**Kick-off: single-switch IGBT power module**

Our drive and wind-converter customers need one large electronic switch per module. Two modules make one inverter leg. We expect to build 20,000 a year.

**Electrical duty**
- 2000 A continuous, in either direction, from a 1100 V DC link. Turn-off spikes reach 1500 V.
- Stray inductance between the main terminals below 10 nH.
- 3.5 kV for one minute between circuit and baseplate.
- At least 15 mm through air and 28 mm along surfaces, between collector and emitter and from any terminal to the baseplate.

**What it fits** (x across, y along, from the module's centre; heights from the cold plate)
- A water-cooled plate, flat within 0.05 mm, in a bay of 145 x 195 mm. Eight M6 screws at x ±62, y ±28.5 and ±85.5, driven from above.
- Busbars on six M8 terminals, seats at 38 mm and nothing higher: collector at x -20, emitter at x +20, each at y -48, 13.5 and 75. Screws are tightened to 10 N·m and reach up to 14 mm below the seat.
- Driver leads on three M4 terminals, seats at 27.5 mm: collector sense (47, -79.5), gate (42, -41.5), emitter (42, -20.5). Screws reach up to 7 mm below the seat.

**Loads and environment**
- A busbar may push or pull its terminal with 80 N, a driver lead with 15 N.
- Water up to 50 °C; semiconductor junctions no hotter than 150 °C.
- Storage down to -40 °C, with repeated swings of 100 K in service.
- Case plastics to UL 94 V-0.
- Mass at most 2.2 kg, since one fitter lifts it into a cabinet at arm's length.
- Nobody opens it in service; a failed module is replaced whole.

Processes, suppliers and everything inside the envelope are open.

## Design

## What 2000 A and 1500 V ask for

Spikes of 1500 V call for 1700 V chips. Twenty IGBTs of 100 A would carry 2000 A only if they shared perfectly. I use 24, with 12 diodes of 200 A, so both directions are rated 2400 A. I size the conductors for that: 800 A in each of three terminal pairs.

At a drop of 1.9 V the rated loss is 1.9 × 2400 = 4560 W, or 190 W per IGBT. Heat and insulation therefore share one path, through a thin ceramic into a metal base.

For terminal forces I take 100 N and 20 N, a little above the brief.

## Choices that shape the layout

| Choice | Taken | Alternative, and why it loses |
|---|---|---|
| Ceramics | six of 51 x 59 | One of about 103 x 182: cooling 200 K from solder, copper and alumina differ by 10 ppm/K, so its ends would shear by 0.18 mm, against 0.06 |
| Baseplate | copper, 5 thick | 8 thick adds about 0.68 kg and takes the module to 2.6 kg |
| Main nuts | slid in under bent tabs | Folding tabs over nuts after soldering takes about 200 × 29 × 1.5²/4 = 3.3 N·m per tab, above soldered feet |
| Case plastic | glass-filled PPS | PBT, at about 35 ppm/K, moves 0.11 mm against the copper at the outer terminals over 100 K; PPS, at about 21, moves 0.025 |
| Power wires | 0.5 mm, six per IGBT | 0.4 mm needs ten; at 1.1 pitch beside the gate lane they run off an 11 mm chip |

## Six circuits in two rows

Each 0.38 mm alumina plate carries 0.3 mm copper foils on both faces, with a bare rim of 1.5. On top lie two collector foils, a forked emitter foil between them, and narrow gate and sense foils inside the fork. Each collector foil carries two IGBTs with a diode between.

An IGBT's heat crosses the alumina with a drop of about 190 × 0.00038/(24 × 0.000143) = 21 K, before any spreading. That is a fifth of the 100 K allowed between water and junction; the rest of the path must be worked out too.

Each power wire carries 100/6 = 16.7 A. The diodes have twelve each, for the same current. A separate sense wire from every IGBT keeps load current out of the gate loop.

## Bringing 800 A up without inductance

Each main terminal is one strip of 1.5 mm copper. Near the circuits, collector and emitter run as plates 2 mm apart. Higher up they step out to legs 19.2 mm apart, which gives the air gap between poles. The collector has four feet and the emitter two, reaching the circuits on both sides.

The leg's weakest section is beside a 4 mm hole, where the emitter has (25 - 4) × 1.5 = 31.5 mm². Its two feet are narrower still: 2 × 10 × 1.5 = 30 mm², or 27 A/mm². The strip is cooled at both ends.

## Keeping busbar forces off the solder

A 100 N pull at the M8 hole acts 8.9 mm from the leg. In the narrower emitter tab that gives 890/(25 × 1.5²/6) = 95 MPa. Left free, the leg would pass this moment down to the feet. Epoxy behind each leg, keyed through its hole, ties it to the housing instead. The housing is softer than copper, so part of a straight pull still reaches the solder.

The M8 nuts float in hexagon pockets in two plastic bars. A bar slides along its rib under three tabs until a sprung barb catches it. The screw then squeezes busbar and tab against the nut, and the plastic bears only the torque. Wells give the screw 16 mm.

The M4 terminals stand straight while the housing comes down over them. They are potted in their sockets, then folded over their nuts.

## Finding 28 mm along the surface

- **Collector to emitter:** a flat top would give 19.2. The groove between the ribs makes it 1.85 + 7.2 + 15.3 + 7.2 + 1.85 = 33.4, or about 32.7 round the root fillets.
- **Collector sense to baseplate:** straight over the edge is 3.6 + 21.5 = 25.1. A moat 4 deep raises it to about 32.
- **Collector sense to the first emitter tab:** about 28 with the moat alone, which leaves nothing for tolerance. A trench adds about 6.
- **Last main terminals to baseplate:** the nut bars' joints are not sealed, so the path runs 9.7 + 17 + 1.1 = 27.8 out through the far end. Three flutes across that face add about 7.
- **Leg to leg inside the case:** over open gel it would be 19.2. A wall in the housing, from end to end between the two rows of legs, closes that way. It dips 2.5 into the gel, which sinks by about 13.5 × 0.001 × 60 = 0.8 at -40 °C. The gel must also hold to the wall: loose at -40 °C, it would leave about 8.85 + 1.7 + 1.5 + 1.7 + 8.85 = 22.6.

## A base that meets the cold plate

The soldered ceramics shrink less than copper and would leave the underside hollow. It is therefore turned to a sphere of radius 8000, which stands 62²/16000 = 0.24 mm proud between the screw rows. Soldering should take out about half, and the screws the rest.

## Pieces and processes at 20,000 a year

| Piece | Material | Process, and what it asks |
|---|---|---|
| Baseplate | copper, nickel plated | blanked, turned, drilled; holes only 3 mm from the edge are drilled |
| Housing | PPS-GF40, V-0 | injection moulded; draft, cored ribs, one slide for the flutes |
| Nut bars | PPS-GF40 | injection moulded; hollow beneath, pockets along the pull |
| Main terminals | copper, nickel plated | progressive die; inside bend radius of one thickness |
| Auxiliary terminals | copper, nickel plated | compound die; a straight blank that passes its slot |
| Foils | copper | blanked, then direct-bonded |
| Ceramics | alumina | tape cast, fired; plain flat plates |
| Bond wires | aluminium | looped by the bonder; room for each foot |
| Signal pins | copper, tinned | cold headed |
| Gate board | FR4 | etched and drilled |
| Seal bead | silicone | laid in a rebate 0.8 deep |
| Anchors | epoxy | dispensed into pockets and sockets |
| Label | polyester film | die cut |

Chips, M8 and M4 nuts and four 3 x 12 thread-forming screws are bought.

## Order of assembly

1. Bond foils to ceramics, solder the chips, bond the wires.
2. Jig the circuits, pins and main terminals on the baseplate, and solder.
3. Solder on the gate board with its auxiliary terminals.
4. Lay the bead, lower the housing, and screw it from below.
5. Pour and cure the gel through the open ribs, with air left above it to swell. Then dispense the anchors.
6. Drop in the M4 nuts and fold their tabs. Slide in the loaded nut bars. Test and label.

## Check against the brief

| Target | Verdict |
|---|---|
| 2000 A both ways | chips rated for 2400 A; continuous duty to be tested with the junction temperature |
| 1500 V spikes | met by chip rating, 1700 V |
| Below 10 nH | to be tested; estimate 6 nH |
| 3.5 kV isolation | to be tested; 0.38 mm at about 15 kV/mm gives 5.7 kV |
| 15 mm through air | met; about 18 from the collector sense terminal to the nearest emitter tab, and about 17 to a fixing screw's head |
| 28 mm along surfaces | met outside the case, about 31 at the worst place, with a washer on the fixing screw; inside it the wall between the legs closes the way over the gel, and its seal is to be tested at -40 °C, since loose gel would leave under 23; if it lets go, the wall must be primed |
| Bay, fixings, terminal positions | met; 140 x 190, 38 high |
| Screw reach 14 and 7 | met; 16 and 8 |
| 10 N·m on M8 | to be tested |
| 80 N and 15 N | to be tested at the soldered feet |
| Junction 150 °C, water 50 °C | open; the diodes reach about 50 + 91 = 141 °C at 2400 A before switching loss, which must be added before any test |
| -40 °C and 100 K swings | to be tested, for a number of swings that the brief leaves out |
| V-0 plastics | PPS-GF40 is specified as V-0; a grade listed so at the thinnest walls still has to be named |
| 2.2 kg | met; about 1.9 kg |
| Replaced whole | met; eight fixing screws and nine terminal screws free it, all from above |
| 20,000 a year | processes suit it; not costed |

Weak spots that remain:
- **Diode temperature:** the estimate is 91 K above the water at 2400 A before switching loss, so the margin is thin. This stays open: the switching frequency must be asked of the buyer, and a sum above 150 °C calls for a ceramic that conducts heat better, since the IGBTs leave no room for larger diodes.
- **Busbars:** they need their own supports and must not pull on the terminals for good. The brief sets no such condition, and the buyer has yet to agree to it.
- **Fixing screws:** their washers and heads stand in the recesses and shorten the collector sense terminal's paths to earth. A plain washer leaves about 31 mm along the surface, and a cap head on it about 17 mm through air.
- **Tracking:** PPS needs a grade that resists it.
- **Baseplate shape:** the corner holes start 0.70 mm above the middle, so flatness after soldering must be measured, and the sphere's radius corrected to suit before release.
- **Sealing:** the case is not hermetic.

design.py (build123d, millimetres) builds the pieces and their assembly, and ends with product, the parts list, where each made piece names the folder of its shop programs. Its other words: bodies: what moves as one, the first standing still; joins: how the copies of a body hold; order: each copy with the way it comes from, and how far; stands: false if it is held, hung or bolted down; mounted: what a wall, door or bench holds; set: formed after fitting; part_of: the larger machine; in_place: wound, tied or threaded where it sits; yearly: how many are made in a year; spec: the ratings, loads, sizes and flows of such a product; tools: tool points with their payload; fills: oil, gas, sand, potting or vacuum in a vessel, not drawn.

FILE: design.py
"""Single-switch IGBT module, 1700 V, 2400 A: 24 IGBTs and 12 diodes on six ceramic substrates."""
from math import copysign, radians, sqrt, tan

from build123d import *


# Baseplate: the standard face of the 190 x 140 module, for eight M6 screws into the heat sink
BASE_W, BASE_L, BASE_T, BASE_R = 137, 187, 5, 6
CROWN_R = 8000  # the underside is convex, 0.24 between the rows of screws; soldering takes half of that away, and the screws the rest
MOUNT_D, MOUNT_ROWS, MOUNT_PITCH = 7, 124, 57
MOUNT_CHAMFER = 0.3
SCREW_D, SCREW_L, SCREW_PITCH, SCREW_HEAD, SCREW_HOLE, SCREW_SUNK = 3, 12, 1.3, 5.6, 3.4, 0.4  # four housing screws from below
SCREW_X = 60
SCREWS = [(x * SCREW_X, y * MOUNT_PITCH) for x in (-1, 1) for y in (-1, 1)]

# Housing
CASE_W, CASE_L, DECK_Z, SKIRT = 140, 190, 26.5, 1
RECESS_W, RECESS_X, CORNER_R, EDGE_R, ROOT_R = 14, 55.5, 2, 1, 0.8
RIB_W, RIB_Z, GROOVE_Z = 24.5, 36.2, 29
MOAT_W, MOAT_L, MOAT_GAP = 13.4, 17, 1.5  # a creepage moat round each auxiliary terminal
MOAT_DEPTH, GROOVE_DEPTH, MOAT_PAD_L = 4, 1, 22
TRENCH, TRENCH_W, TRENCH_L = (37, -70), 2, 22  # a creepage trench between the collector sense terminal and the emitter's rib
FLUTE_L, FLUTE_W, FLUTE_DEPTH, FLUTE_R, FLUTE_PITCH, FLUTE_Z, FLUTES = 64, 2, 1.5, 0.5, 4, 14, 3  # creepage flutes across the far end
WALL, DECK_T, THIN, FLOOR, CORE_STEP = 3, 2.5, 2, 1.5, 0.5
DRAFT, FINE_DRAFT = 1, 0.5
PLAY, METAL_PLAY, SKIRT_PLAY, WINDOW_PLAY = 0.2, 0.3, 0.4, 0.6  # a side: at a nut bar, a stamping, the baseplate, a main terminal
BOSS_D, LAND_D, PILOT_D, BEAD_T = 8, 5.6, 2.6, 0.8
LABEL_W, LABEL_H, LABEL_T, LABEL_R, LABEL_X, LABEL_Z = 90, 20, 0.1, 1.5, 1.5, 15
GEL_LITRES, GEL_Z = 0.26, 18.5  # silicone gel, with air above it
DIVIDER_Z = 16  # the foot of the wall between the poles: 2.5 down in the gel, and 0.9 clear of the main terminals' bends

# Main terminals: M8 lugs in two rows, the collector at -x and the emitter at +x
PITCH, ROW_X, HOLE_Y, TOP_Z, TAB_HOLE = 61.5, 20, 13.5, 38, 8.4
SECTIONS = (-PITCH, 0, PITCH)
SHEET, BEND_R, LEG_X, TAB_X, TAB_END, TAB_R, NUB_W, NUB_H = 1.5, 1.5, 9.6, 30, 23.5, 0.8, 5, 0.3
COLLECTOR_TAB, EMITTER_TAB = 29, 25
SHOULDER_Z, STEP_Z, PLATE_GAP, CROTCH_Z = 19.2, 15.3, 2, 12.2
HEEL_X, TOE_X, NEAR_SLOPE, FAR_SLOPE = 4, 9.5, 50, 30  # the feet slant down over the ceramics' rims, and land well inside their foils
COLLECTOR_FEET = [(-27, -21.5, 1), (-19.5, -14, -1), (14, 19.5, -1), (21.5, 27, 1)]  # from y, to y, toward x
EMITTER_FEET = [(-11, -1, -1), (1, 11, 1)]
ANCHOR_W, ANCHOR_X, ANCHOR_TOP, KEY_D, KEY_Z = 20, 6.8, 34, 4, 23  # epoxy in a pocket behind each leg, keyed through a hole in it
TABS = [(-1, COLLECTOR_TAB), (1, EMITTER_TAB)]
MAIN_LEGS = [Pos(0, y + TAB_END - tab / 2) * Rot(0, 0, 90 - 90 * side) for side, tab in TABS for y in SECTIONS]

# Auxiliary terminals for M4 screws: collector sense, gate, emitter
AUX = [(47, -79.5), (42, -41.5), (42, -20.5)]
AUX_Z, AUX_T, AUX_W, AUX_NOSE, AUX_BACK, AUX_HOLE, AUX_R = 27.5, 1, 9, 6.5, 7, 4.3, 2
AUX_DEPTH, AUX_WELL, AUX_PIN_W, AUX_PIN_HOLE = 8, 4.6, 1.5, 2.1
FUNNEL, POUR_GAP, AUX_KEY_D, AUX_KEY_Z = 30, 1.2, 2.5, 20.5  # each leg is potted in a socket whose mouth is a funnel
ISLAND_Y, MOAT_Z = AUX_BACK - AUX_T - METAL_PLAY, DECK_Z - MOAT_DEPTH

# Nut bars, slid in under the main tabs, and captive nuts to ISO 4032
BAR_L, BAR_X0, BAR_X1 = 162, 11.5, 30.3
SCREW_DEPTH, WELL_D, WELL_FLOOR, NUT_PLAY, AUX_NUT_PLAY, LEAD_IN = 16, 10, 1, 0.3, 0.2, 0.8
LATCH_W, LATCH_L, LATCH_SLIT, BARB_H, BARB_L, BARB_LAND = 6, 20, 1.2, 0.8, 3, 0.6
M8, M8_FLATS, M8_HEIGHT = 8, 13, 6.8
M4, M4_FLATS, M4_HEIGHT = 4, 7, 3.2
BAR_W, BAR_X, BAR_Z = BAR_X1 - BAR_X0, (BAR_X0 + BAR_X1) / 2, TOP_Z - SCREW_DEPTH - WELL_FLOOR
BAR_PARTING, CHANNEL_Y, TROUGH_Z = RIB_Z - THIN, HOLE_Y - BAR_L / 2 - PLAY, BAR_Z - FLOOR
BARB_Y = HOLE_Y - PITCH / 2 + FLOOR / 2 + PLAY
AUX_SEAT_Z = AUX_Z - AUX_T - METAL_PLAY
MAIN_NUT_Z, AUX_NUT_Z = RIB_Z - M8_HEIGHT, AUX_SEAT_Z - M4_HEIGHT  # each nut lies 0.3 under its tab until a screw draws it up

# Substrates, each with its x from the module's middle line
CERAMIC_W, CERAMIC_L, CERAMIC_T, SUBSTRATE_X = 51, 59, 0.38, 26
FOIL_T, RIM, FOIL_GAP, FOIL_R = 0.3, 1.5, 1, 0.5  # the foils are stamped before bonding, not etched after it
EMITTER_L, GATE_W, GATE_L = 24, 36, 3
GATE_Y = (GATE_L + FOIL_GAP) / 2  # the gate foil lies on one side of the middle, and the sense foil, its return, on the other
FOIL_W, FOIL_L = CERAMIC_W - 2 * RIM, CERAMIC_L - 2 * RIM
COLLECTOR_L = (FOIL_L - EMITTER_L) / 2 - FOIL_GAP
COLLECTOR_Y, GATE_X = (FOIL_L - COLLECTOR_L) / 2, SUBSTRATE_X + (FOIL_W - GATE_W) / 2
CERAMIC_Z = BASE_T + FOIL_T
FOIL_Z = CERAMIC_Z + CERAMIC_T
CHIP_Z = FOIL_Z + FOIL_T

# Chips and bond wires: 16.7 A in each power wire, and every bond 1.2 or more inside the chip's edge and its guard rings
IGBT_W, DIODE_W, CHIP_L, CHIP_T, IGBT_X = 11, 15, 13, 0.2, (16, 43.5)
PAD_W, PAD_L, PAD_GAP, SIGNAL_X = 1.2, 2, 0.2, 0.5
WIRE_FOOT, WIRE_R = 3, 3  # in diameters of the wire
WIRE_LOOP, WIRE_RISE = 2, 40
POWER_WIRE, SIGNAL_WIRE = (0.5, 8.5, 21.5), (0.3, 0.2, COLLECTOR_Y + 0.3)  # diameter, and the y of each tip, on foil and chip
IGBT_WIRES, DIODE_WIRES, WIRE_PITCH, WIRE_LANE = 6, 12, 1.1, 1.8
DIODE_X = sum(IGBT_X) / 2

# Gate board and its pins
BOARD_Z, BOARD_T, BOARD_R, RAIL_X, RAIL_W, RAIL_L, RUNG_W = 12, 1.6, 1.5, 41.5, 19, 140, 5
PIN_HEAD, PIN_HEAD_T, PIN_BODY, PIN_TIP, PIN_POINT, PIN_HOLE, PIN_PROUD = 2.4, 0.5, 1.9, 1, 0.3, 1.5, 1.2
PIN_X, SENSE_X, SENSE_Y = 47.5, 6.5, -17

SUBSTRATES = [Pos(0, y) * Rot(0, 0, turn) for y in SECTIONS for turn in (0, 180)]
GATE_PINS = [(place * Pos(PIN_X, GATE_Y)).position for place in SUBSTRATES]
KELVIN_PINS = [(place * Pos(PIN_X, -GATE_Y)).position for place in SUBSTRATES]
SENSE_PIN = Vector(SENSE_X, SECTIONS[0] + SENSE_Y)
PINS = [*GATE_PINS, *KELVIN_PINS, SENSE_PIN]
AUX_LEGS = [Vector(x, y + AUX_BACK - AUX_T / 2) for x, y in AUX]
# Each half of a substrate carries two IGBTs with a diode between them; an IGBT's gate and sense wires run in a lane between its power wires
HALVES = [(place, side) for place in SUBSTRATES for side in (1, -1)]
WIRES_X = [*(x + side * (WIRE_LANE + k * WIRE_PITCH) for x in IGBT_X for side in (-1, 1) for k in range(IGBT_WIRES // 2)),
           *(DIODE_X + (k - (DIODE_WIRES - 1) / 2) * WIRE_PITCH for k in range(DIODE_WIRES))]
MOUNTS = [(row * MOUNT_ROWS / 2, row * k * MOUNT_PITCH) for row in (-1, 1) for k in (-1.5, -0.5, 0.5, 1.5)]


def lean(height, draft=DRAFT):
    return height * tan(radians(draft))


def crown(x, y):
    """How far the baseplate's underside has risen from its middle."""
    return CROWN_R - sqrt(CROWN_R**2 - x**2 - y**2)


def make_baseplate():
    with BuildPart() as plate:
        with BuildSketch():
            RectangleRounded(BASE_W, BASE_L, BASE_R)
        extrude(amount=BASE_T)
        with Locations((0, 0, CROWN_R)):
            Sphere(CROWN_R, rotation=(90, 0, 0), mode=Mode.INTERSECT)
        for places, d, sink in (MOUNTS, MOUNT_D, MOUNT_D / 2 + MOUNT_CHAMFER), (SCREWS, SCREW_HOLE, SCREW_HEAD / 2 + SCREW_SUNK):
            with Locations(*[Pos(x, y, crown(x, y)) * Rot(180, 0, 0) for x, y in places]):
                CounterSinkHole(d / 2, sink, counter_sink_angle=90)
    return plate.part


def case_outline():
    """The footprint, cut back round the eight mounting screws."""
    with BuildSketch() as outline:
        Rectangle(CASE_W, CASE_L)
        with GridLocations(CASE_W, MOUNT_PITCH, 2, 2):
            SlotOverall(CASE_W - 2 * RECESS_X, RECESS_W, mode=Mode.SUBTRACT)
        with GridLocations(CASE_W, CASE_L, 2, 2):
            RectangleRounded(CASE_W - 2 * RECESS_X, CASE_L - 3 * MOUNT_PITCH + RECESS_W, RECESS_W / 2, mode=Mode.SUBTRACT)
        fillet([v for v in outline.vertices() if abs(v.X) > CASE_W / 2 - 0.1 or abs(v.Y) > CASE_L / 2 - 0.1], CORNER_R)
    return outline.sketch


def case_floor():
    # The footprint inside the walls
    with BuildSketch() as floor:
        add(case_outline())
        offset(amount=-WALL, kind=Kind.INTERSECTION)
    return floor.sketch


def screw_bosses():
    # Each is tied to its side wall
    with BuildSketch() as bosses:
        with Locations(*SCREWS):
            Circle(BOSS_D / 2)
        with Locations(*[(copysign((SCREW_X + BASE_W / 2) / 2, x), y) for x, y in SCREWS]):
            Rectangle(BASE_W / 2 - SCREW_X, THIN)
    return bosses.sketch


def make_seal_bead():
    # Silicone adhesive under the walls and round each screw: it keeps the liquid gel in, and follows the case's expansion
    with BuildPart() as bead:
        with BuildSketch():
            add(case_outline())
            offset(amount=(BASE_W - CASE_W) / 2)
            add(case_floor() - screw_bosses(), mode=Mode.SUBTRACT)
            with Locations(*SCREWS):
                Circle(LAND_D / 2, mode=Mode.SUBTRACT)
        extrude(amount=BEAD_T)
    return bead.part


def tab_windows(play):
    # The bent main tabs pass through these as the housing comes down
    with BuildSketch() as windows:
        for side, tab in TABS:
            with Locations((side * (LEG_X + BAR_X1) / 2, TAB_END - tab / 2)), GridLocations(0, PITCH, 1, 3):
                Rectangle(BAR_X1 - LEG_X + 2 * play, tab + 2 * play)
    return windows.sketch


def aux_socket():
    # A slot through the moat's floor, over a funnel that finds the upright terminal and dips to the gel
    with BuildPart() as socket:
        for amount, taper in (FLOOR, 0), (GEL_Z + FLOOR - MOAT_Z, -FUNNEL):
            with BuildSketch(Plane.XY.offset(MOAT_Z - FLOOR)):
                with Locations((0, ISLAND_Y)):
                    Rectangle(AUX_W + 2 * METAL_PLAY, METAL_PLAY + AUX_T + POUR_GAP, align=(Align.CENTER, Align.MIN))
            extrude(amount=amount, taper=taper)
    return socket.part


def housing_room():
    # The inside of the housing, which is open toward the baseplate
    foot, ceiling, inner_l = BASE_T + BEAD_T, DECK_Z - DECK_T, CASE_L - 2 * (WALL + CORE_STEP)
    with BuildPart() as room:
        with BuildSketch(Plane.XY.offset(foot)):
            add(case_floor())
        extrude(amount=ceiling - foot, taper=DRAFT)
        # Troughs for the nut bars
        with BuildSketch(Plane.XY.offset(TROUGH_Z)):
            with GridLocations(2 * ROW_X, 0, 2, 1), Locations((0, CHANNEL_Y - THIN)):
                Rectangle(RIB_W, CASE_L, align=(Align.CENTER, Align.MIN))
        extrude(amount=ceiling - TROUGH_Z, taper=-DRAFT, mode=Mode.SUBTRACT)
        # Cores under the groove and the closed ends of the ribs
        with BuildSketch(Plane.XY.offset(ceiling)):
            Rectangle(2 * ROW_X - RIB_W - 2 * CORE_STEP, inner_l)
        extrude(amount=GROOVE_Z - DECK_Z, taper=DRAFT)
        with BuildSketch(Plane.XY.offset(ceiling)):
            with GridLocations(2 * ROW_X, 0, 2, 1), Locations((0, CHANNEL_Y - DECK_T)):
                RectangleRounded(RIB_W - 2 * THIN, inner_l / 2 + CHANNEL_Y - DECK_T, EDGE_R, align=(Align.CENTER, Align.MAX))
        extrude(amount=RIB_Z - DECK_Z, taper=DRAFT)
        # A wall from end to end between the two rows of legs, which closes the creepage path over the gel
        with BuildSketch(Plane.XY.offset(DIVIDER_Z)):
            Rectangle(FLOOR, CASE_L)
        extrude(amount=GROOVE_Z - DIVIDER_Z, taper=-FINE_DRAFT, mode=Mode.SUBTRACT)
        # A walled pocket for each main anchor, and a lead-in under each window
        with BuildSketch(Plane.XY.offset(TROUGH_Z)):
            with Locations(*MAIN_LEGS), Locations((LEG_X, 0)):
                Rectangle(LEG_X - ANCHOR_X + FLOOR, ANCHOR_W + 2 * FLOOR, align=(Align.MAX, Align.CENTER))
        extrude(amount=DECK_Z - TROUGH_Z, taper=-FINE_DRAFT, mode=Mode.SUBTRACT)
        with BuildSketch(Plane.XY.offset(DECK_Z)):
            with Locations(*MAIN_LEGS), Locations((LEG_X, 0)):
                Rectangle(LEG_X - ANCHOR_X, ANCHOR_W, align=(Align.MAX, Align.CENTER))
        extrude(amount=TROUGH_Z - DECK_Z, taper=-FINE_DRAFT)
        with BuildSketch(Plane.XY.offset(TROUGH_Z + LEAD_IN)):
            add(tab_windows(WINDOW_PLAY - lean(RIB_Z - TROUGH_Z - LEAD_IN, FINE_DRAFT)))
        extrude(amount=-LEAD_IN, taper=-45)
        # A pad under the trench and each moat, with a boss for the auxiliary screw and the terminal's socket
        socket = aux_socket()
        mouth = socket.bounding_box()
        with BuildSketch(Plane.XY.offset(MOAT_Z - FLOOR)):
            with Locations(*AUX), Locations((0, -MOAT_L / 2 - FLOOR)):
                Rectangle(MOAT_W + 2 * FLOOR, MOAT_PAD_L, align=(Align.CENTER, Align.MIN))
            with Locations(TRENCH):
                Rectangle(TRENCH_W + 2 * FLOOR, TRENCH_L + 2 * FLOOR)
        extrude(amount=ceiling - MOAT_Z + FLOOR, taper=-DRAFT, mode=Mode.SUBTRACT)
        with BuildSketch(Plane.XY.offset(GEL_Z)):
            with Locations(*AUX):
                Circle(AUX_WELL / 2 + FLOOR)
                with Locations((0, mouth.center().Y)):
                    RectangleRounded(mouth.size.X + 2 * FLOOR, mouth.size.Y + 2 * FLOOR, FLOOR)
        extrude(amount=ceiling - GEL_Z, taper=-DRAFT, mode=Mode.SUBTRACT)
        with Locations(*AUX):
            add(socket)
        with BuildSketch(Plane.XY.offset(foot)):
            add(screw_bosses())
        extrude(amount=ceiling - foot, taper=-FINE_DRAFT, mode=Mode.SUBTRACT)
        # A rebate for the seal bead, and one for the baseplate
        with BuildSketch(Plane.XY.offset(BASE_T)):
            add(case_outline())
            offset(amount=(BASE_W - CASE_W) / 2 + SKIRT_PLAY)
            with Locations(*SCREWS):
                Circle(LAND_D / 2, mode=Mode.SUBTRACT)
        extrude(amount=BEAD_T)
        with BuildSketch(Plane.XY.offset(BASE_T)):
            RectangleRounded(BASE_W + 2 * SKIRT_PLAY, BASE_L + 2 * SKIRT_PLAY, BASE_R)
        extrude(amount=-SKIRT)
        with BuildSketch(Plane.XY.offset(BASE_T)):
            with Locations(*SCREWS):
                Circle(PILOT_D / 2)
        extrude(amount=ceiling - BASE_T, taper=FINE_DRAFT)
    return room.part


def end_flutes():
    # They lengthen the way from the last terminals' legs, out along the nut bars' joints and down to the baseplate
    with BuildPart() as flutes:
        with BuildSketch(Plane.XZ.offset(-CASE_L / 2)):
            with Locations((0, FLUTE_Z)), GridLocations(0, FLUTE_PITCH, 1, FLUTES):
                SlotOverall(FLUTE_L, FLUTE_W)
        extrude(amount=FLUTE_DEPTH, taper=DRAFT)
        fillet(flutes.edges().group_by(Axis.Y)[0], FLUTE_R)
    return flutes.part


def make_housing():
    bottom = BASE_T - SKIRT
    with BuildPart() as ribs:
        with BuildSketch(Plane.XZ) as section:
            with Locations((0, DECK_Z)):
                Rectangle(2 * ROW_X + RIB_W + 4 * ROOT_R, DECK_T, align=(Align.CENTER, Align.MAX))
                Rectangle(2 * ROW_X, GROOVE_Z - DECK_Z, align=(Align.CENTER, Align.MIN))
                with GridLocations(2 * ROW_X, 0, 2, 1):
                    Trapezoid(RIB_W + 2 * lean(RIB_Z - DECK_Z), RIB_Z - DECK_Z, 90 - DRAFT, align=(Align.CENTER, Align.MIN))
            fillet([v for v in section.vertices() if DECK_Z - 0.1 < v.Y < GROOVE_Z + 0.1 and abs(v.X) < ROW_X + RIB_W / 2 + ROOT_R], ROOT_R)
        extrude(amount=CASE_L / 2, both=True)
        with BuildSketch(Plane.XY.offset(bottom)):
            Rectangle(CASE_W, CASE_L)
        extrude(amount=TOP_Z, taper=DRAFT, mode=Mode.INTERSECT)
    with BuildPart() as housing:
        with BuildSketch(Plane.XY.offset(bottom)):
            add(case_outline())
        extrude(amount=DECK_Z - bottom, taper=DRAFT)
        fillet(housing.edges().group_by(Axis.Z)[-1], EDGE_R)
        add(ribs.part)
        add([housing_room(), end_flutes()], mode=Mode.SUBTRACT)
        # Channels for the nut bars, open at the far end, with a window for each tab to pass
        with BuildSketch(Plane.XY.offset(RIB_Z)):
            with GridLocations(2 * BAR_X, 0, 2, 1), Locations((0, CHANNEL_Y)):
                Rectangle(BAR_W + 2 * PLAY, CASE_L, align=(Align.CENTER, Align.MIN))
        extrude(amount=BAR_Z - RIB_Z, taper=FINE_DRAFT, mode=Mode.SUBTRACT)
        with BuildSketch(Plane.XY.offset(RIB_Z)):
            add(tab_windows(WINDOW_PLAY))
        extrude(amount=TROUGH_Z - RIB_Z, taper=FINE_DRAFT, mode=Mode.SUBTRACT)
        # A tongue in each channel's floor, whose barb springs up behind a rib of the nut bar
        with BuildSketch(Plane.XY.offset(BAR_Z)):
            with GridLocations(2 * BAR_X, 0, 2, 1), Locations((0, BARB_Y + BARB_L - LATCH_L)):
                Rectangle(LATCH_W + 2 * LATCH_SLIT, LATCH_L + LATCH_SLIT, align=(Align.CENTER, Align.MIN))
                Rectangle(LATCH_W, LATCH_L, align=(Align.CENTER, Align.MIN), mode=Mode.SUBTRACT)
        extrude(amount=-FLOOR, mode=Mode.SUBTRACT)
        with BuildSketch(Plane.YZ.offset(-BAR_X), Plane.YZ.offset(BAR_X)):
            with Locations((BARB_Y, BAR_Z)):
                Polygon((0, 0), (BARB_L, 0), (BARB_LAND, BARB_H), (0, BARB_H), align=None)
        extrude(amount=LATCH_W / 2, both=True)
        # Each auxiliary nut sits in an island inside its moat; two grooves run on from the first to the end face
        with BuildSketch(Plane.XY.offset(DECK_Z)):
            with Locations(*AUX):
                RectangleRounded(MOAT_W, MOAT_L, EDGE_R)
            with Locations(TRENCH):
                SlotOverall(TRENCH_L, TRENCH_W, rotation=90)
        extrude(amount=-MOAT_DEPTH, taper=FINE_DRAFT, mode=Mode.SUBTRACT)
        with BuildSketch(Plane.XY.offset(AUX_SEAT_Z)):
            with Locations(*AUX), Locations((0, -AUX_NOSE)):
                RectangleRounded(MOAT_W - 2 * MOAT_GAP, AUX_NOSE + ISLAND_Y, ROOT_R, align=(Align.CENTER, Align.MIN))
        extrude(amount=MOAT_Z - AUX_SEAT_Z, taper=-FINE_DRAFT)
        with BuildSketch(Plane.XY.offset(DECK_Z)):
            with Locations(AUX[0]), Locations((0, -AUX_NOSE)), GridLocations(MOAT_W - MOAT_GAP, 0, 2, 1):
                Rectangle(MOAT_GAP, CASE_L, align=(Align.CENTER, Align.MAX))
        extrude(amount=-GROOVE_DEPTH, mode=Mode.SUBTRACT)
        # Pockets for the auxiliary nuts, and wells for their screws
        with BuildSketch(Plane.XY.offset(AUX_SEAT_Z)):
            with Locations(*AUX):
                RegularPolygon((M4_FLATS + AUX_NUT_PLAY) / 2, 6, major_radius=False, rotation=30)
        extrude(amount=-M4_HEIGHT, taper=FINE_DRAFT, mode=Mode.SUBTRACT)
        with BuildSketch(Plane.XY.offset(AUX_SEAT_Z)):
            with Locations(*AUX):
                Circle(AUX_WELL / 2)
        extrude(amount=AUX_Z - AUX_DEPTH - AUX_SEAT_Z, taper=FINE_DRAFT, mode=Mode.SUBTRACT)
    return housing.part


def nut_bar_room():
    # The hollow underside of a nut bar, with a boss under each nut and a rib between two
    nut_floor = MAIN_NUT_Z - THIN
    with BuildPart() as room:
        with BuildSketch(Plane.XY.offset(BAR_Z)):
            with Locations((BAR_X - ROW_X, 0)):
                RectangleRounded(BAR_W - 2 * THIN, BAR_L - 2 * THIN, EDGE_R)
            with Locations((WELL_D / 2 + FLOOR, 0)), GridLocations(0, PITCH, 1, 3):
                SlotOverall(2 * BAR_W, WELL_D + 2 * FLOOR, align=(Align.MAX, Align.CENTER), mode=Mode.SUBTRACT)
            with GridLocations(0, PITCH, 1, 2):
                Rectangle(2 * BAR_W, FLOOR, mode=Mode.SUBTRACT)
        extrude(amount=RIB_Z - THIN - BAR_Z, taper=FINE_DRAFT)
        with BuildSketch(Plane.XY.offset(nut_floor)):
            with GridLocations(0, PITCH, 1, 3):
                RegularPolygon(M8_FLATS / 2 + THIN, 6, major_radius=False, rotation=30)
        extrude(amount=RIB_Z - nut_floor, taper=-FINE_DRAFT, mode=Mode.SUBTRACT)
    return room.part


def nut_pockets():
    # Each nut floats in a hexagon that stops it turning, over a well for the screw's tip
    with BuildPart() as pockets:
        with BuildSketch(Plane.XY.offset(RIB_Z)):
            with GridLocations(0, PITCH, 1, 3):
                RegularPolygon((M8_FLATS + NUT_PLAY) / 2, 6, major_radius=False, rotation=30)
        extrude(amount=MAIN_NUT_Z - RIB_Z, taper=FINE_DRAFT)
        with BuildSketch(Plane.XY.offset(RIB_Z)):
            with GridLocations(0, PITCH, 1, 3):
                Circle(WELL_D / 2)
        extrude(amount=TOP_Z - SCREW_DEPTH - RIB_Z, taper=FINE_DRAFT)
    return pockets.part


def make_nut_bar():
    """The same bar serves both rows, turned end for end. Chamfers lead it under the tabs and clear their bends."""
    with BuildPart() as bar:
        for amount, taper in (BAR_Z - BAR_PARTING, FINE_DRAFT), (RIB_Z - BAR_PARTING, 0):
            with BuildSketch(Plane.XY.offset(BAR_PARTING)):
                with Locations((BAR_X - ROW_X, 0)):
                    Rectangle(BAR_W, BAR_L)
            extrude(amount=amount, taper=taper)
        chamfer(bar.edges().group_by(Axis.Z)[-1].sort_by(Axis.X)[:3], LEAD_IN)
        add([nut_bar_room(), nut_pockets()], mode=Mode.SUBTRACT)
    return bar.part


def strip(points, y0, y1, thickness=SHEET, radius=BEND_R):
    """Sheet bent along a middle line of (x, z) corners, from y0 to y1."""
    with BuildPart() as bent:
        with BuildSketch(Plane.XZ.offset(-y1)):
            with BuildLine():
                FilletPolyline(*points, radius=radius + thickness / 2)
            trace(line_width=thickness)
        extrude(amount=y1 - y0)
    return bent.part


def foot_slope(side, way):
    return NEAR_SLOPE if way == side else FAR_SLOPE


def foot_line(side, way):
    """A foot's middle line, from the plate by its knee and heel to the toe."""
    plate, sole = side * (PLATE_GAP + SHEET) / 2, CHIP_Z + SHEET / 2
    knee = sole + lean(abs(way * HEEL_X - plate), foot_slope(side, way))
    return [(plate, CROTCH_Z), (plate, knee), (way * HEEL_X, sole), (way * TOE_X, sole)]


def main_terminal(side, tab, feet):
    """The tab and its leg; below the anchor a springy step to a plate close beside the other pole's, with feet on two substrates."""
    leg, plate = side * (LEG_X + SHEET / 2), side * (PLATE_GAP + SHEET) / 2
    top, step, middle = TOP_Z - SHEET / 2, STEP_Z + SHEET / 2, TAB_END - tab / 2
    with BuildPart() as terminal:
        add(strip([(side * TAB_X, top), (leg, top), (leg, SHOULDER_Z)], TAB_END - tab, TAB_END))
        add(strip([(leg, SHOULDER_Z), (leg, step), (plate, step), (plate, CROTCH_Z)], feet[0][0], max(feet[-1][1], TAB_END)))
        for y0, y1, way in feet:
            add(strip(foot_line(side, way), y0, y1))
        fillet(terminal.edges().filter_by(GeomType.LINE).filter_by(lambda e: abs(e.length - SHEET) < 1e-4), TAB_R)
        with Locations((side * TAB_X, middle, top)):
            Box(2 * NUB_H, NUB_W, SHEET)  # what is left of the tie to the strip
        with Locations((side * ROW_X, HOLE_Y, TOP_Z)):
            Hole(TAB_HOLE / 2, SHEET)
        with Locations(Pos(leg, middle, KEY_Z) * Rot(0, 90, 0)):
            Hole(KEY_D / 2, SHEET)
    return terminal.part


def make_collector_terminal():
    return main_terminal(-1, COLLECTOR_TAB, COLLECTOR_FEET)


def make_emitter_terminal():
    return main_terminal(1, EMITTER_TAB, EMITTER_FEET)


def make_aux_terminal():
    """Its pin is soldered into the gate board; its tab is folded over the nut once the leg is potted in the housing."""
    top, leg, seat = AUX_Z - AUX_T / 2, AUX_BACK - AUX_T / 2, BOARD_Z + BOARD_T
    with BuildPart() as terminal:
        add(strip([(-AUX_NOSE, top), (leg, top), (leg, seat)], -AUX_W / 2, AUX_W / 2, AUX_T, AUX_T), rotation=(0, 0, 90))
        fillet(terminal.edges().filter_by(Axis.Z).group_by(Axis.Y)[0], AUX_R)
        Hole(AUX_HOLE / 2, AUX_Z)
        with Locations(Pos(0, leg, AUX_KEY_Z) * Rot(90, 0, 0)):
            Hole(AUX_KEY_D / 2, AUX_T)
        with Locations((0, leg, seat)):
            Box(AUX_PIN_W, AUX_T, BOARD_T + PIN_PROUD, align=(Align.CENTER, Align.CENTER, Align.MAX))
    return terminal.part


def make_main_anchor():
    # Epoxy paste, injected through the leg's hole: it fills the play and bears under the groove's floor, so a busbar can't lever the feet
    wall = [(LEG_X - WINDOW_PLAY + lean(RIB_Z - z, FINE_DRAFT), z) for z in (ANCHOR_TOP, DECK_Z)]
    pocket = [(ANCHOR_X, DECK_Z), (ANCHOR_X - lean(DECK_Z - TROUGH_Z, FINE_DRAFT), TROUGH_Z)]
    with BuildPart() as anchor:
        with BuildSketch(Plane.XZ):
            Polygon((LEG_X, TROUGH_Z), (LEG_X, ANCHOR_TOP), *wall, *pocket, align=None)
        extrude(amount=ANCHOR_W / 2, both=True)
        with BuildSketch(Plane.YZ.offset(LEG_X)):
            with Locations((0, KEY_Z)):
                Circle(KEY_D / 2)
        extrude(amount=SHEET)
    return anchor.part


def make_aux_anchor():
    # Epoxy, poured into the socket on the cured gel: it runs through the leg's hole, wedges in the funnel and seals the moat
    with BuildPart() as anchor:
        add(aux_socket())
        add(make_aux_terminal(), mode=Mode.SUBTRACT)
    return anchor.part


def flat(width, length, thickness, radius):
    with BuildPart() as sheet:
        with BuildSketch():
            RectangleRounded(width, length, radius)
        extrude(amount=thickness)
    return sheet.part


def make_ceramic():
    with BuildPart() as ceramic:
        Box(CERAMIC_W, CERAMIC_L, CERAMIC_T, align=(Align.CENTER, Align.CENTER, Align.MIN))
    return ceramic.part


def make_back_foil():
    return flat(FOIL_W, FOIL_L, FOIL_T, FOIL_R)


def make_collector_foil():
    return flat(FOIL_W, COLLECTOR_L, FOIL_T, FOIL_R)


def make_gate_foil():
    return flat(GATE_W, GATE_L, FOIL_T, FOIL_R)


def make_emitter_foil():
    """A fork round the gate and sense foils."""
    with BuildPart() as foil:
        with BuildSketch() as outline:
            Rectangle(FOIL_W, EMITTER_L)
            with Locations((GATE_X - SUBSTRATE_X, 0)):
                Rectangle(GATE_W + 2 * FOIL_GAP, 2 * GATE_L + 3 * FOIL_GAP, mode=Mode.SUBTRACT)
            fillet(outline.vertices(), FOIL_R)
        extrude(amount=FOIL_T)
    return foil.part


def make_diode():
    """Anode on top, cathode beneath."""
    with BuildPart() as chip:
        Box(DIODE_W, CHIP_L, CHIP_T, align=(Align.CENTER, Align.CENTER, Align.MIN))
    return chip.part


def make_igbt():
    """Emitter on top, round the gate pad; collector beneath."""
    with BuildPart() as chip:
        Box(IGBT_W, CHIP_L, CHIP_T, align=(Align.CENTER, Align.CENTER, Align.MIN))
        with BuildSketch(Plane.XY.offset(CHIP_T)):
            with Locations((-SIGNAL_X, GATE_Y)):
                Rectangle(PAD_W + 2 * PAD_GAP, PAD_L + 2 * PAD_GAP)
                Rectangle(PAD_W, PAD_L, mode=Mode.SUBTRACT)
        extrude(amount=-CHIP_T / 4, mode=Mode.SUBTRACT)
    return chip.part


def wire_path(d, start, end):
    """A bond wire's middle line: a foot on the foil, a loop over the chip's edge, a foot on the chip."""
    low, high, top = d / 2, d / 2 + CHIP_T, d / 2 + WIRE_LOOP
    foot, slope = WIRE_FOOT * d, tan(radians(WIRE_RISE))
    with BuildLine(Plane.YZ) as path:
        FilletPolyline((start, low), (start + foot, low), (start + foot + (top - low) / slope, top),
                       (end - foot - (top - high) / slope, top), (end - foot, high), (end, high), radius=WIRE_R * d)
    return path.wire()


def bond_wire(d, start, end):
    with BuildPart() as wire:
        with BuildSketch(Plane((0, start, d / 2), z_dir=(0, 1, 0))):
            Circle(d / 2)
        sweep(path=wire_path(d, start, end))
    return wire.part


def make_power_wire():
    return bond_wire(*POWER_WIRE)


def make_gate_wire():
    """The same loop runs from the gate foil to a gate pad, and from the sense foil to that chip's emitter."""
    return bond_wire(*SIGNAL_WIRE)


def make_signal_pin():
    """Its head is soldered to a foil, and its shoulder carries the gate board."""
    with BuildPart() as pin:
        for d, height in (PIN_HEAD, PIN_HEAD_T), (PIN_BODY, BOARD_Z - CHIP_Z), (PIN_TIP, BOARD_Z + BOARD_T + PIN_PROUD - CHIP_Z):
            Cylinder(d / 2, height, align=(Align.CENTER, Align.CENTER, Align.MIN))
        chamfer(pin.edges().group_by(Axis.Z)[-1], PIN_POINT)
    return pin.part


def make_gate_board():
    """A ladder: a rail over each row of substrates, rungs between the main terminals, and an arm to the collector sense pin."""
    with BuildPart() as board:
        with BuildSketch() as outline:
            with GridLocations(2 * RAIL_X, 0, 2, 1):
                Rectangle(RAIL_W, RAIL_L)
            with Locations((RAIL_X + RAIL_W / 2, SENSE_PIN.Y - RUNG_W / 2)):
                Rectangle(RAIL_W, RAIL_L, align=(Align.MAX, Align.MIN))
                Rectangle(RAIL_X + RAIL_W / 2 - SENSE_X + RUNG_W / 2, RUNG_W, align=(Align.MAX, Align.MIN))
            with GridLocations(0, PITCH, 1, 2):
                Rectangle(2 * RAIL_X, RUNG_W)
            fillet(outline.vertices(), BOARD_R)
        extrude(amount=BOARD_T)
        with Locations(*PINS):
            Hole(PIN_HOLE / 2)
        with Locations(*AUX_LEGS):
            Hole(AUX_PIN_HOLE / 2)
    return board.part


def make_label():
    return flat(LABEL_W, LABEL_H, LABEL_T, LABEL_R)


def make_nut(thread, flats, height):
    with BuildPart() as nut:
        with BuildSketch():
            RegularPolygon(flats / 2, 6, major_radius=False)
            Circle(thread / 2, mode=Mode.SUBTRACT)
        extrude(amount=height)
    return nut.part


def make_screw():
    """Countersunk thread-forming screw; the top of its head is at z = 0."""
    with BuildPart() as screw:
        Cylinder(SCREW_D / 2, SCREW_L, align=(Align.CENTER, Align.CENTER, Align.MAX))
        Cone(SCREW_D / 2, SCREW_HEAD / 2, (SCREW_HEAD - SCREW_D) / 2, align=(Align.CENTER, Align.CENTER, Align.MAX))
    return screw.part


if __name__ == "__main__":
    back_foil, ceramic, collector_foil, emitter_foil, gate_foil = make_back_foil(), make_ceramic(), make_collector_foil(), make_emitter_foil(), make_gate_foil()
    igbt, diode, power_wire, gate_wire, pin = make_igbt(), make_diode(), make_power_wire(), make_gate_wire(), make_signal_pin()
    collector, emitter, aux_terminal, nut_bar = make_collector_terminal(), make_emitter_terminal(), make_aux_terminal(), make_nut_bar()
    main_anchor, aux_anchor = make_main_anchor(), make_aux_anchor()
    main_nut, aux_nut, screw = make_nut(M8, M8_FLATS, M8_HEIGHT), make_nut(M4, M4_FLATS, M4_HEIGHT), make_screw()
    assembly = Compound(children=[
        Location() * make_baseplate(),  # Baseplate-1
        Pos(0, 0, BASE_T) * make_seal_bead(),  # Seal bead-1
        Location() * make_housing(),  # Housing-1
        *[place * Pos(SUBSTRATE_X, 0, BASE_T) * back_foil for place in SUBSTRATES],  # Back foil
        *[place * Pos(SUBSTRATE_X, 0, CERAMIC_Z) * ceramic for place in SUBSTRATES],  # Ceramic
        *[place * Pos(SUBSTRATE_X, side * COLLECTOR_Y, FOIL_Z) * collector_foil for place, side in HALVES],  # Collector foil
        *[place * Pos(SUBSTRATE_X, 0, FOIL_Z) * emitter_foil for place in SUBSTRATES],  # Emitter foil
        *[place * Pos(GATE_X, GATE_Y, FOIL_Z) * gate_foil for place in SUBSTRATES],  # Gate foil
        *[place * Pos(GATE_X, -GATE_Y, FOIL_Z) * gate_foil for place in SUBSTRATES],  # Sense foil
        *[place * Pos(x, side * COLLECTOR_Y, CHIP_Z) * igbt for place, side in HALVES for x in IGBT_X],  # IGBT chip
        *[place * Pos(DIODE_X, side * COLLECTOR_Y, CHIP_Z) * diode for place, side in HALVES],  # Diode chip
        *[place * Pos(x, 0, CHIP_Z) * Rot(0, 0, 90 - 90 * side) * power_wire for place, side in HALVES for x in WIRES_X],  # Power bond wire
        *[place * Pos(x - SIGNAL_X, GATE_Y, CHIP_Z) * Rot(0, 0, 90 - 90 * side) * gate_wire for place, side in HALVES for x in IGBT_X],  # Gate bond wire
        *[place * Pos(x + SIGNAL_X, -GATE_Y, CHIP_Z) * Rot(0, 0, 90 - 90 * side) * gate_wire for place, side in HALVES for x in IGBT_X],  # Sense bond wire
        *[Pos(at.X, at.Y, CHIP_Z) * pin for at in PINS],  # Signal pin
        Pos(0, 0, BOARD_Z) * make_gate_board(),  # Gate board-1
        *[Pos(0, y) * collector for y in SECTIONS],  # Collector terminal
        *[Pos(0, y) * emitter for y in SECTIONS],  # Emitter terminal
        *[Pos(x, y) * aux_terminal for x, y in AUX],  # Auxiliary terminal
        *[place * main_anchor for place in MAIN_LEGS],  # Main anchor
        *[Pos(x, y) * aux_anchor for x, y in AUX],  # Auxiliary anchor
        *[Pos(side * ROW_X, HOLE_Y) * Rot(0, 0, 90 - 90 * side) * nut_bar for side in (-1, 1)],  # Nut bar
        *[Pos(side * ROW_X, y + HOLE_Y, MAIN_NUT_Z) * Rot(0, 0, 30) * main_nut for side in (-1, 1) for y in SECTIONS],  # Main nut
        *[Pos(x, y, AUX_NUT_Z) * Rot(0, 0, 30) * aux_nut for x, y in AUX],  # Auxiliary nut
        *[Pos(x, y, crown(x, y) + SCREW_SUNK) * Rot(180, 0, 0) * screw for x, y in SCREWS],  # Housing screw
        Pos(LABEL_X, lean(LABEL_Z - BASE_T + SKIRT) - CASE_L / 2, LABEL_Z) * Rot(90 - DRAFT, 0, 0) * make_label(),  # Label-1
    ])


def copies(piece, count, batch=0):
    """The names of that batch of copies."""
    return [f"{piece}-{batch * count + k + 1}" for k in range(count)]


def substrate_joins(s):
    back, ceramic, emitter, gate, sense = (f"{piece}-{s + 1}" for piece in ("Back foil", "Ceramic", "Emitter foil", "Gate foil", "Sense foil"))
    # The foils are direct-bonded in a furnace, by their own oxide and with no braze metal
    joins = [[foil, ceramic, "braze"] for foil in (back, emitter, gate, sense, *copies("Collector foil", 2, s))]
    # Vacuum reflow, the chips first and with the solder that melts higher; the layers of solder are not drawn
    joins += [[back, "Baseplate-1", "solder"], [f"Signal pin-{s + 1}", gate, "solder"], [f"Signal pin-{s + 1 + len(SUBSTRATES)}", sense, "solder"],
              [f"Emitter terminal-{s // 2 + 1}", emitter, "solder"]]
    for half in 2 * s, 2 * s + 1:
        collector, igbts, diode = f"Collector foil-{half + 1}", copies("IGBT chip", 2, half), f"Diode chip-{half + 1}"
        joins += [[piece, collector, "solder"] for piece in (*igbts, diode, f"Collector terminal-{s // 2 + 1}")]
        under = [chip for chip in igbts for _ in range(IGBT_WIRES)] + [diode] * DIODE_WIRES
        # Cold ultrasonic wedge bonds, with no melting
        for piece, chips, foil in ("Power bond wire", under, emitter), ("Gate bond wire", igbts, gate), ("Sense bond wire", igbts, sense):
            joins += [[wire, end, "weld"] for wire, chip in zip(copies(piece, len(chips), half), chips) for end in (chip, foil)]
    return joins


def lower(*names, travel=10):
    return {"put": list(names), "from": [0, 0, 1], "travel": travel}


def substrate_steps(s):
    return {"group": f"substrate {s + 1}", "steps": [
        {"put": copies("Back foil", 1, s)}, lower(*copies("Ceramic", 1, s)),
        lower(*copies("Collector foil", 2, s), *copies("Emitter foil", 1, s), *copies("Gate foil", 1, s), *copies("Sense foil", 1, s))]}


def nut_bar_steps(k):
    return [{"group": f"nut bar {k + 1}", "steps": [{"put": copies("Nut bar", 1, k)}, lower(*copies("Main nut", 3, k))]},
            {"put": [f"@nut bar {k + 1}"], "from": [0, 1, 0], "travel": CASE_L}]


def chip_steps(s):
    return {"group": f"bonded substrate {s + 1}", "steps": [
        {"put": [f"@substrate {s + 1}"]}, lower(*copies("IGBT chip", 4, s), *copies("Diode chip", 2, s)),
        # The bonder loops each wire in place, from its spool
        lower(*copies("Power bond wire", 2 * len(WIRES_X), s), *copies("Gate bond wire", 4, s), *copies("Sense bond wire", 4, s))]}


COPPER, EPOXY = "copper ETP", "cast epoxy"
PLASTIC = "PPS-GF40"  # V0, in a grade that resists tracking; along the ribs it expands about as the baseplate does, so the anchored terminals stay unstrained
MAIN_TERMINALS, AUX_TERMINALS = [*copies("Collector terminal", 3), *copies("Emitter terminal", 3)], copies("Auxiliary terminal", 3)
ANCHORS = [*copies("Main anchor", 6), *copies("Auxiliary anchor", 3)]
BUSBAR_N, LEAD_N = 100, 20  # what a busbar or a lead may put on its terminal
product = {
    "name": "Single-switch IGBT module, 1700 V 2400 A",
    "yearly": 20000,
    "part_of": "power converter",
    "stands": False,
    "mounted": ["Baseplate-1"],
    "pieces": {
        "Baseplate": {"folder": "baseplate", "material": COPPER, "finish": "nickel"},
        "Housing": {"folder": "housing", "material": PLASTIC, "finish": "black plastic"},
        "Seal bead": {"folder": "seal_bead", "material": "silicone", "finish": "black rubber"},
        "Nut bar": {"folder": "nut_bar", "material": PLASTIC, "finish": "black plastic"},
        "Collector terminal": {"folder": "collector_terminal", "material": COPPER, "finish": "nickel"},
        "Emitter terminal": {"folder": "emitter_terminal", "material": COPPER, "finish": "nickel"},
        "Auxiliary terminal": {"folder": "aux_terminal", "material": COPPER, "finish": "nickel", "set": True},
        "Main anchor": {"folder": "main_anchor", "material": EPOXY, "finish": "black plastic"},
        "Auxiliary anchor": {"folder": "aux_anchor", "material": EPOXY, "finish": "black plastic"},
        "Ceramic": {"folder": "ceramic", "material": "ceramic Al2O3", "finish": "white ceramic"},
        "Back foil": {"folder": "back_foil", "material": COPPER, "finish": "copper"},
        "Collector foil": {"folder": "collector_foil", "material": COPPER, "finish": "copper"},
        "Emitter foil": {"folder": "emitter_foil", "material": COPPER, "finish": "copper"},
        "Gate foil": {"folder": "gate_foil", "material": COPPER, "finish": "copper"},
        "Sense foil": {"folder": "gate_foil", "material": COPPER, "finish": "copper"},
        "Power bond wire": {"folder": "power_wire", "material": "aluminium 1350", "finish": "aluminium"},
        "Gate bond wire": {"folder": "gate_wire", "material": "aluminium 1350", "finish": "aluminium"},
        "Sense bond wire": {"folder": "gate_wire", "material": "aluminium 1350", "finish": "aluminium"},
        "Signal pin": {"folder": "signal_pin", "material": COPPER, "finish": "tin"},
        "Gate board": {"folder": "gate_board", "material": "FR4", "finish": "green plastic"},
        "Label": {"folder": "label", "material": "polyester film", "finish": "white plastic"},
        # The chips have aluminium on top for the wires, and nickel and silver beneath for the solder
        "IGBT chip": {"bought": "IGBT die 1700 V 100 A 190 W, 11 x 13 x 0.2", "material": "aluminium-metallised silicon", "finish": "aluminium", "grams": 0.07},
        "Diode chip": {"bought": "diode die 1700 V 200 A 360 W, 15 x 13 x 0.2", "material": "aluminium-metallised silicon", "finish": "aluminium", "grams": 0.09},
        "Main nut": {"bought": "ISO4032 M8"},
        "Auxiliary nut": {"bought": "ISO4032 M4"},
        "Housing screw": {"bought": "countersunk thread-forming screw for plastics 3 x 12", "material": "steel", "finish": "zinc steel", "grams": 0.6,
                          "threads": [{"male": True, "d": SCREW_D, "pitch": -SCREW_PITCH, "from": [0, 0, -2], "to": [0, 0, -SCREW_L]}]},
    },
    "bodies": {"module": ["Baseplate-1"]},
    "joins": [
        *[join for s in range(len(SUBSTRATES)) for join in substrate_joins(s)],
        [f"Signal pin-{len(PINS)}", "Collector foil-2", "solder"],
        *[[piece, "Gate board-1", "solder"] for piece in (*copies("Signal pin", len(PINS)), *AUX_TERMINALS)],
        *[["Seal bead-1", piece, "glue"] for piece in ("Baseplate-1", "Housing-1")],  # the bead is itself the glue, and cures between the two
        *[[anchor, piece, "glue"] for anchor, terminal in zip(ANCHORS, MAIN_TERMINALS + AUX_TERMINALS) for piece in (terminal, "Housing-1")],
        *[[bar, "Housing-1", "snap"] for bar in copies("Nut bar", 2)],
        ["Label-1", "Housing-1", "glue"],
    ],
    "order": [
        *[step for s in range(len(SUBSTRATES)) for step in (substrate_steps(s), chip_steps(s))],
        {"put": ["Baseplate-1"]},
        *[lower(f"@bonded substrate {s + 1}") for s in range(len(SUBSTRATES))],
        # One jig on the mounting holes places substrates, pins and main terminals, and holds them upright through the reflow
        lower(*copies("Signal pin", len(PINS))),
        lower(*MAIN_TERMINALS, travel=20),
        {"group": "board", "steps": [{"put": ["Gate board-1"]}, lower(*AUX_TERMINALS)]},
        lower("@board", travel=40),
        {"put": ["Seal bead-1"], "in_place": "poured"},  # laid from a nozzle into the housing's rebate, and pressed to its shape there
        lower("Housing-1", travel=50),
        {"put": copies("Housing screw", len(SCREWS)), "from": [0, 0, -1], "travel": 20},
        {"put": ANCHORS, "in_place": "poured"},
        lower(*copies("Auxiliary nut", 3), travel=25),
        *nut_bar_steps(0), *nut_bar_steps(1),
        {"put": ["Label-1"], "from": [0, -1, 0], "travel": 10},
    ],
    # The gel stands in the tub of baseplate, bead and housing; it is poured through the open ribs and cured before the anchors go in
    "fills": [{"in": "Baseplate-1", "of": "silicone gel potting", "litres": GEL_LITRES}],
    # The three pairs of main terminals share the rated current, 800 A each; the auxiliary terminals carry only signals.
    # The volts are what the chips block, the kA a short circuit of 10 microseconds, the watts conduction without switching
    "spec": {"size": [CASE_W, CASE_L, TOP_Z], "grams": 1900, "volts": 1700, "amps": 2400, "ka": 10, "watts_lost": 4560, "cooling": "baseplate on a water-cooled sink",
             "mates": [["Baseplate-1", "module 190"], ["Collector terminal-1", "lug M8"], ["Emitter terminal-1", "lug M8"], ["Main nut-1", "M8"], ["Auxiliary nut-1", "M4"]],
             "swap": {"pull": [0, 0, 1], "grip": "Housing-1", "release": "screws", "live": False, "tools": True},
             "loads": [*[{"on": f"{pole} terminal-2", "newtons": BUSBAR_N, "way": way, "at": [side * ROW_X, HOLE_Y, TOP_Z]}
                         for pole, side in (("Collector", -1), ("Emitter", 1)) for way in ([0, 0, 1], [0, 0, -1])],
                       *[{"on": "Auxiliary terminal-2", "newtons": LEAD_N, "way": way, "at": [*AUX[1], AUX_Z]} for way in ([0, 0, 1], [0, 1, 0])]]},
}
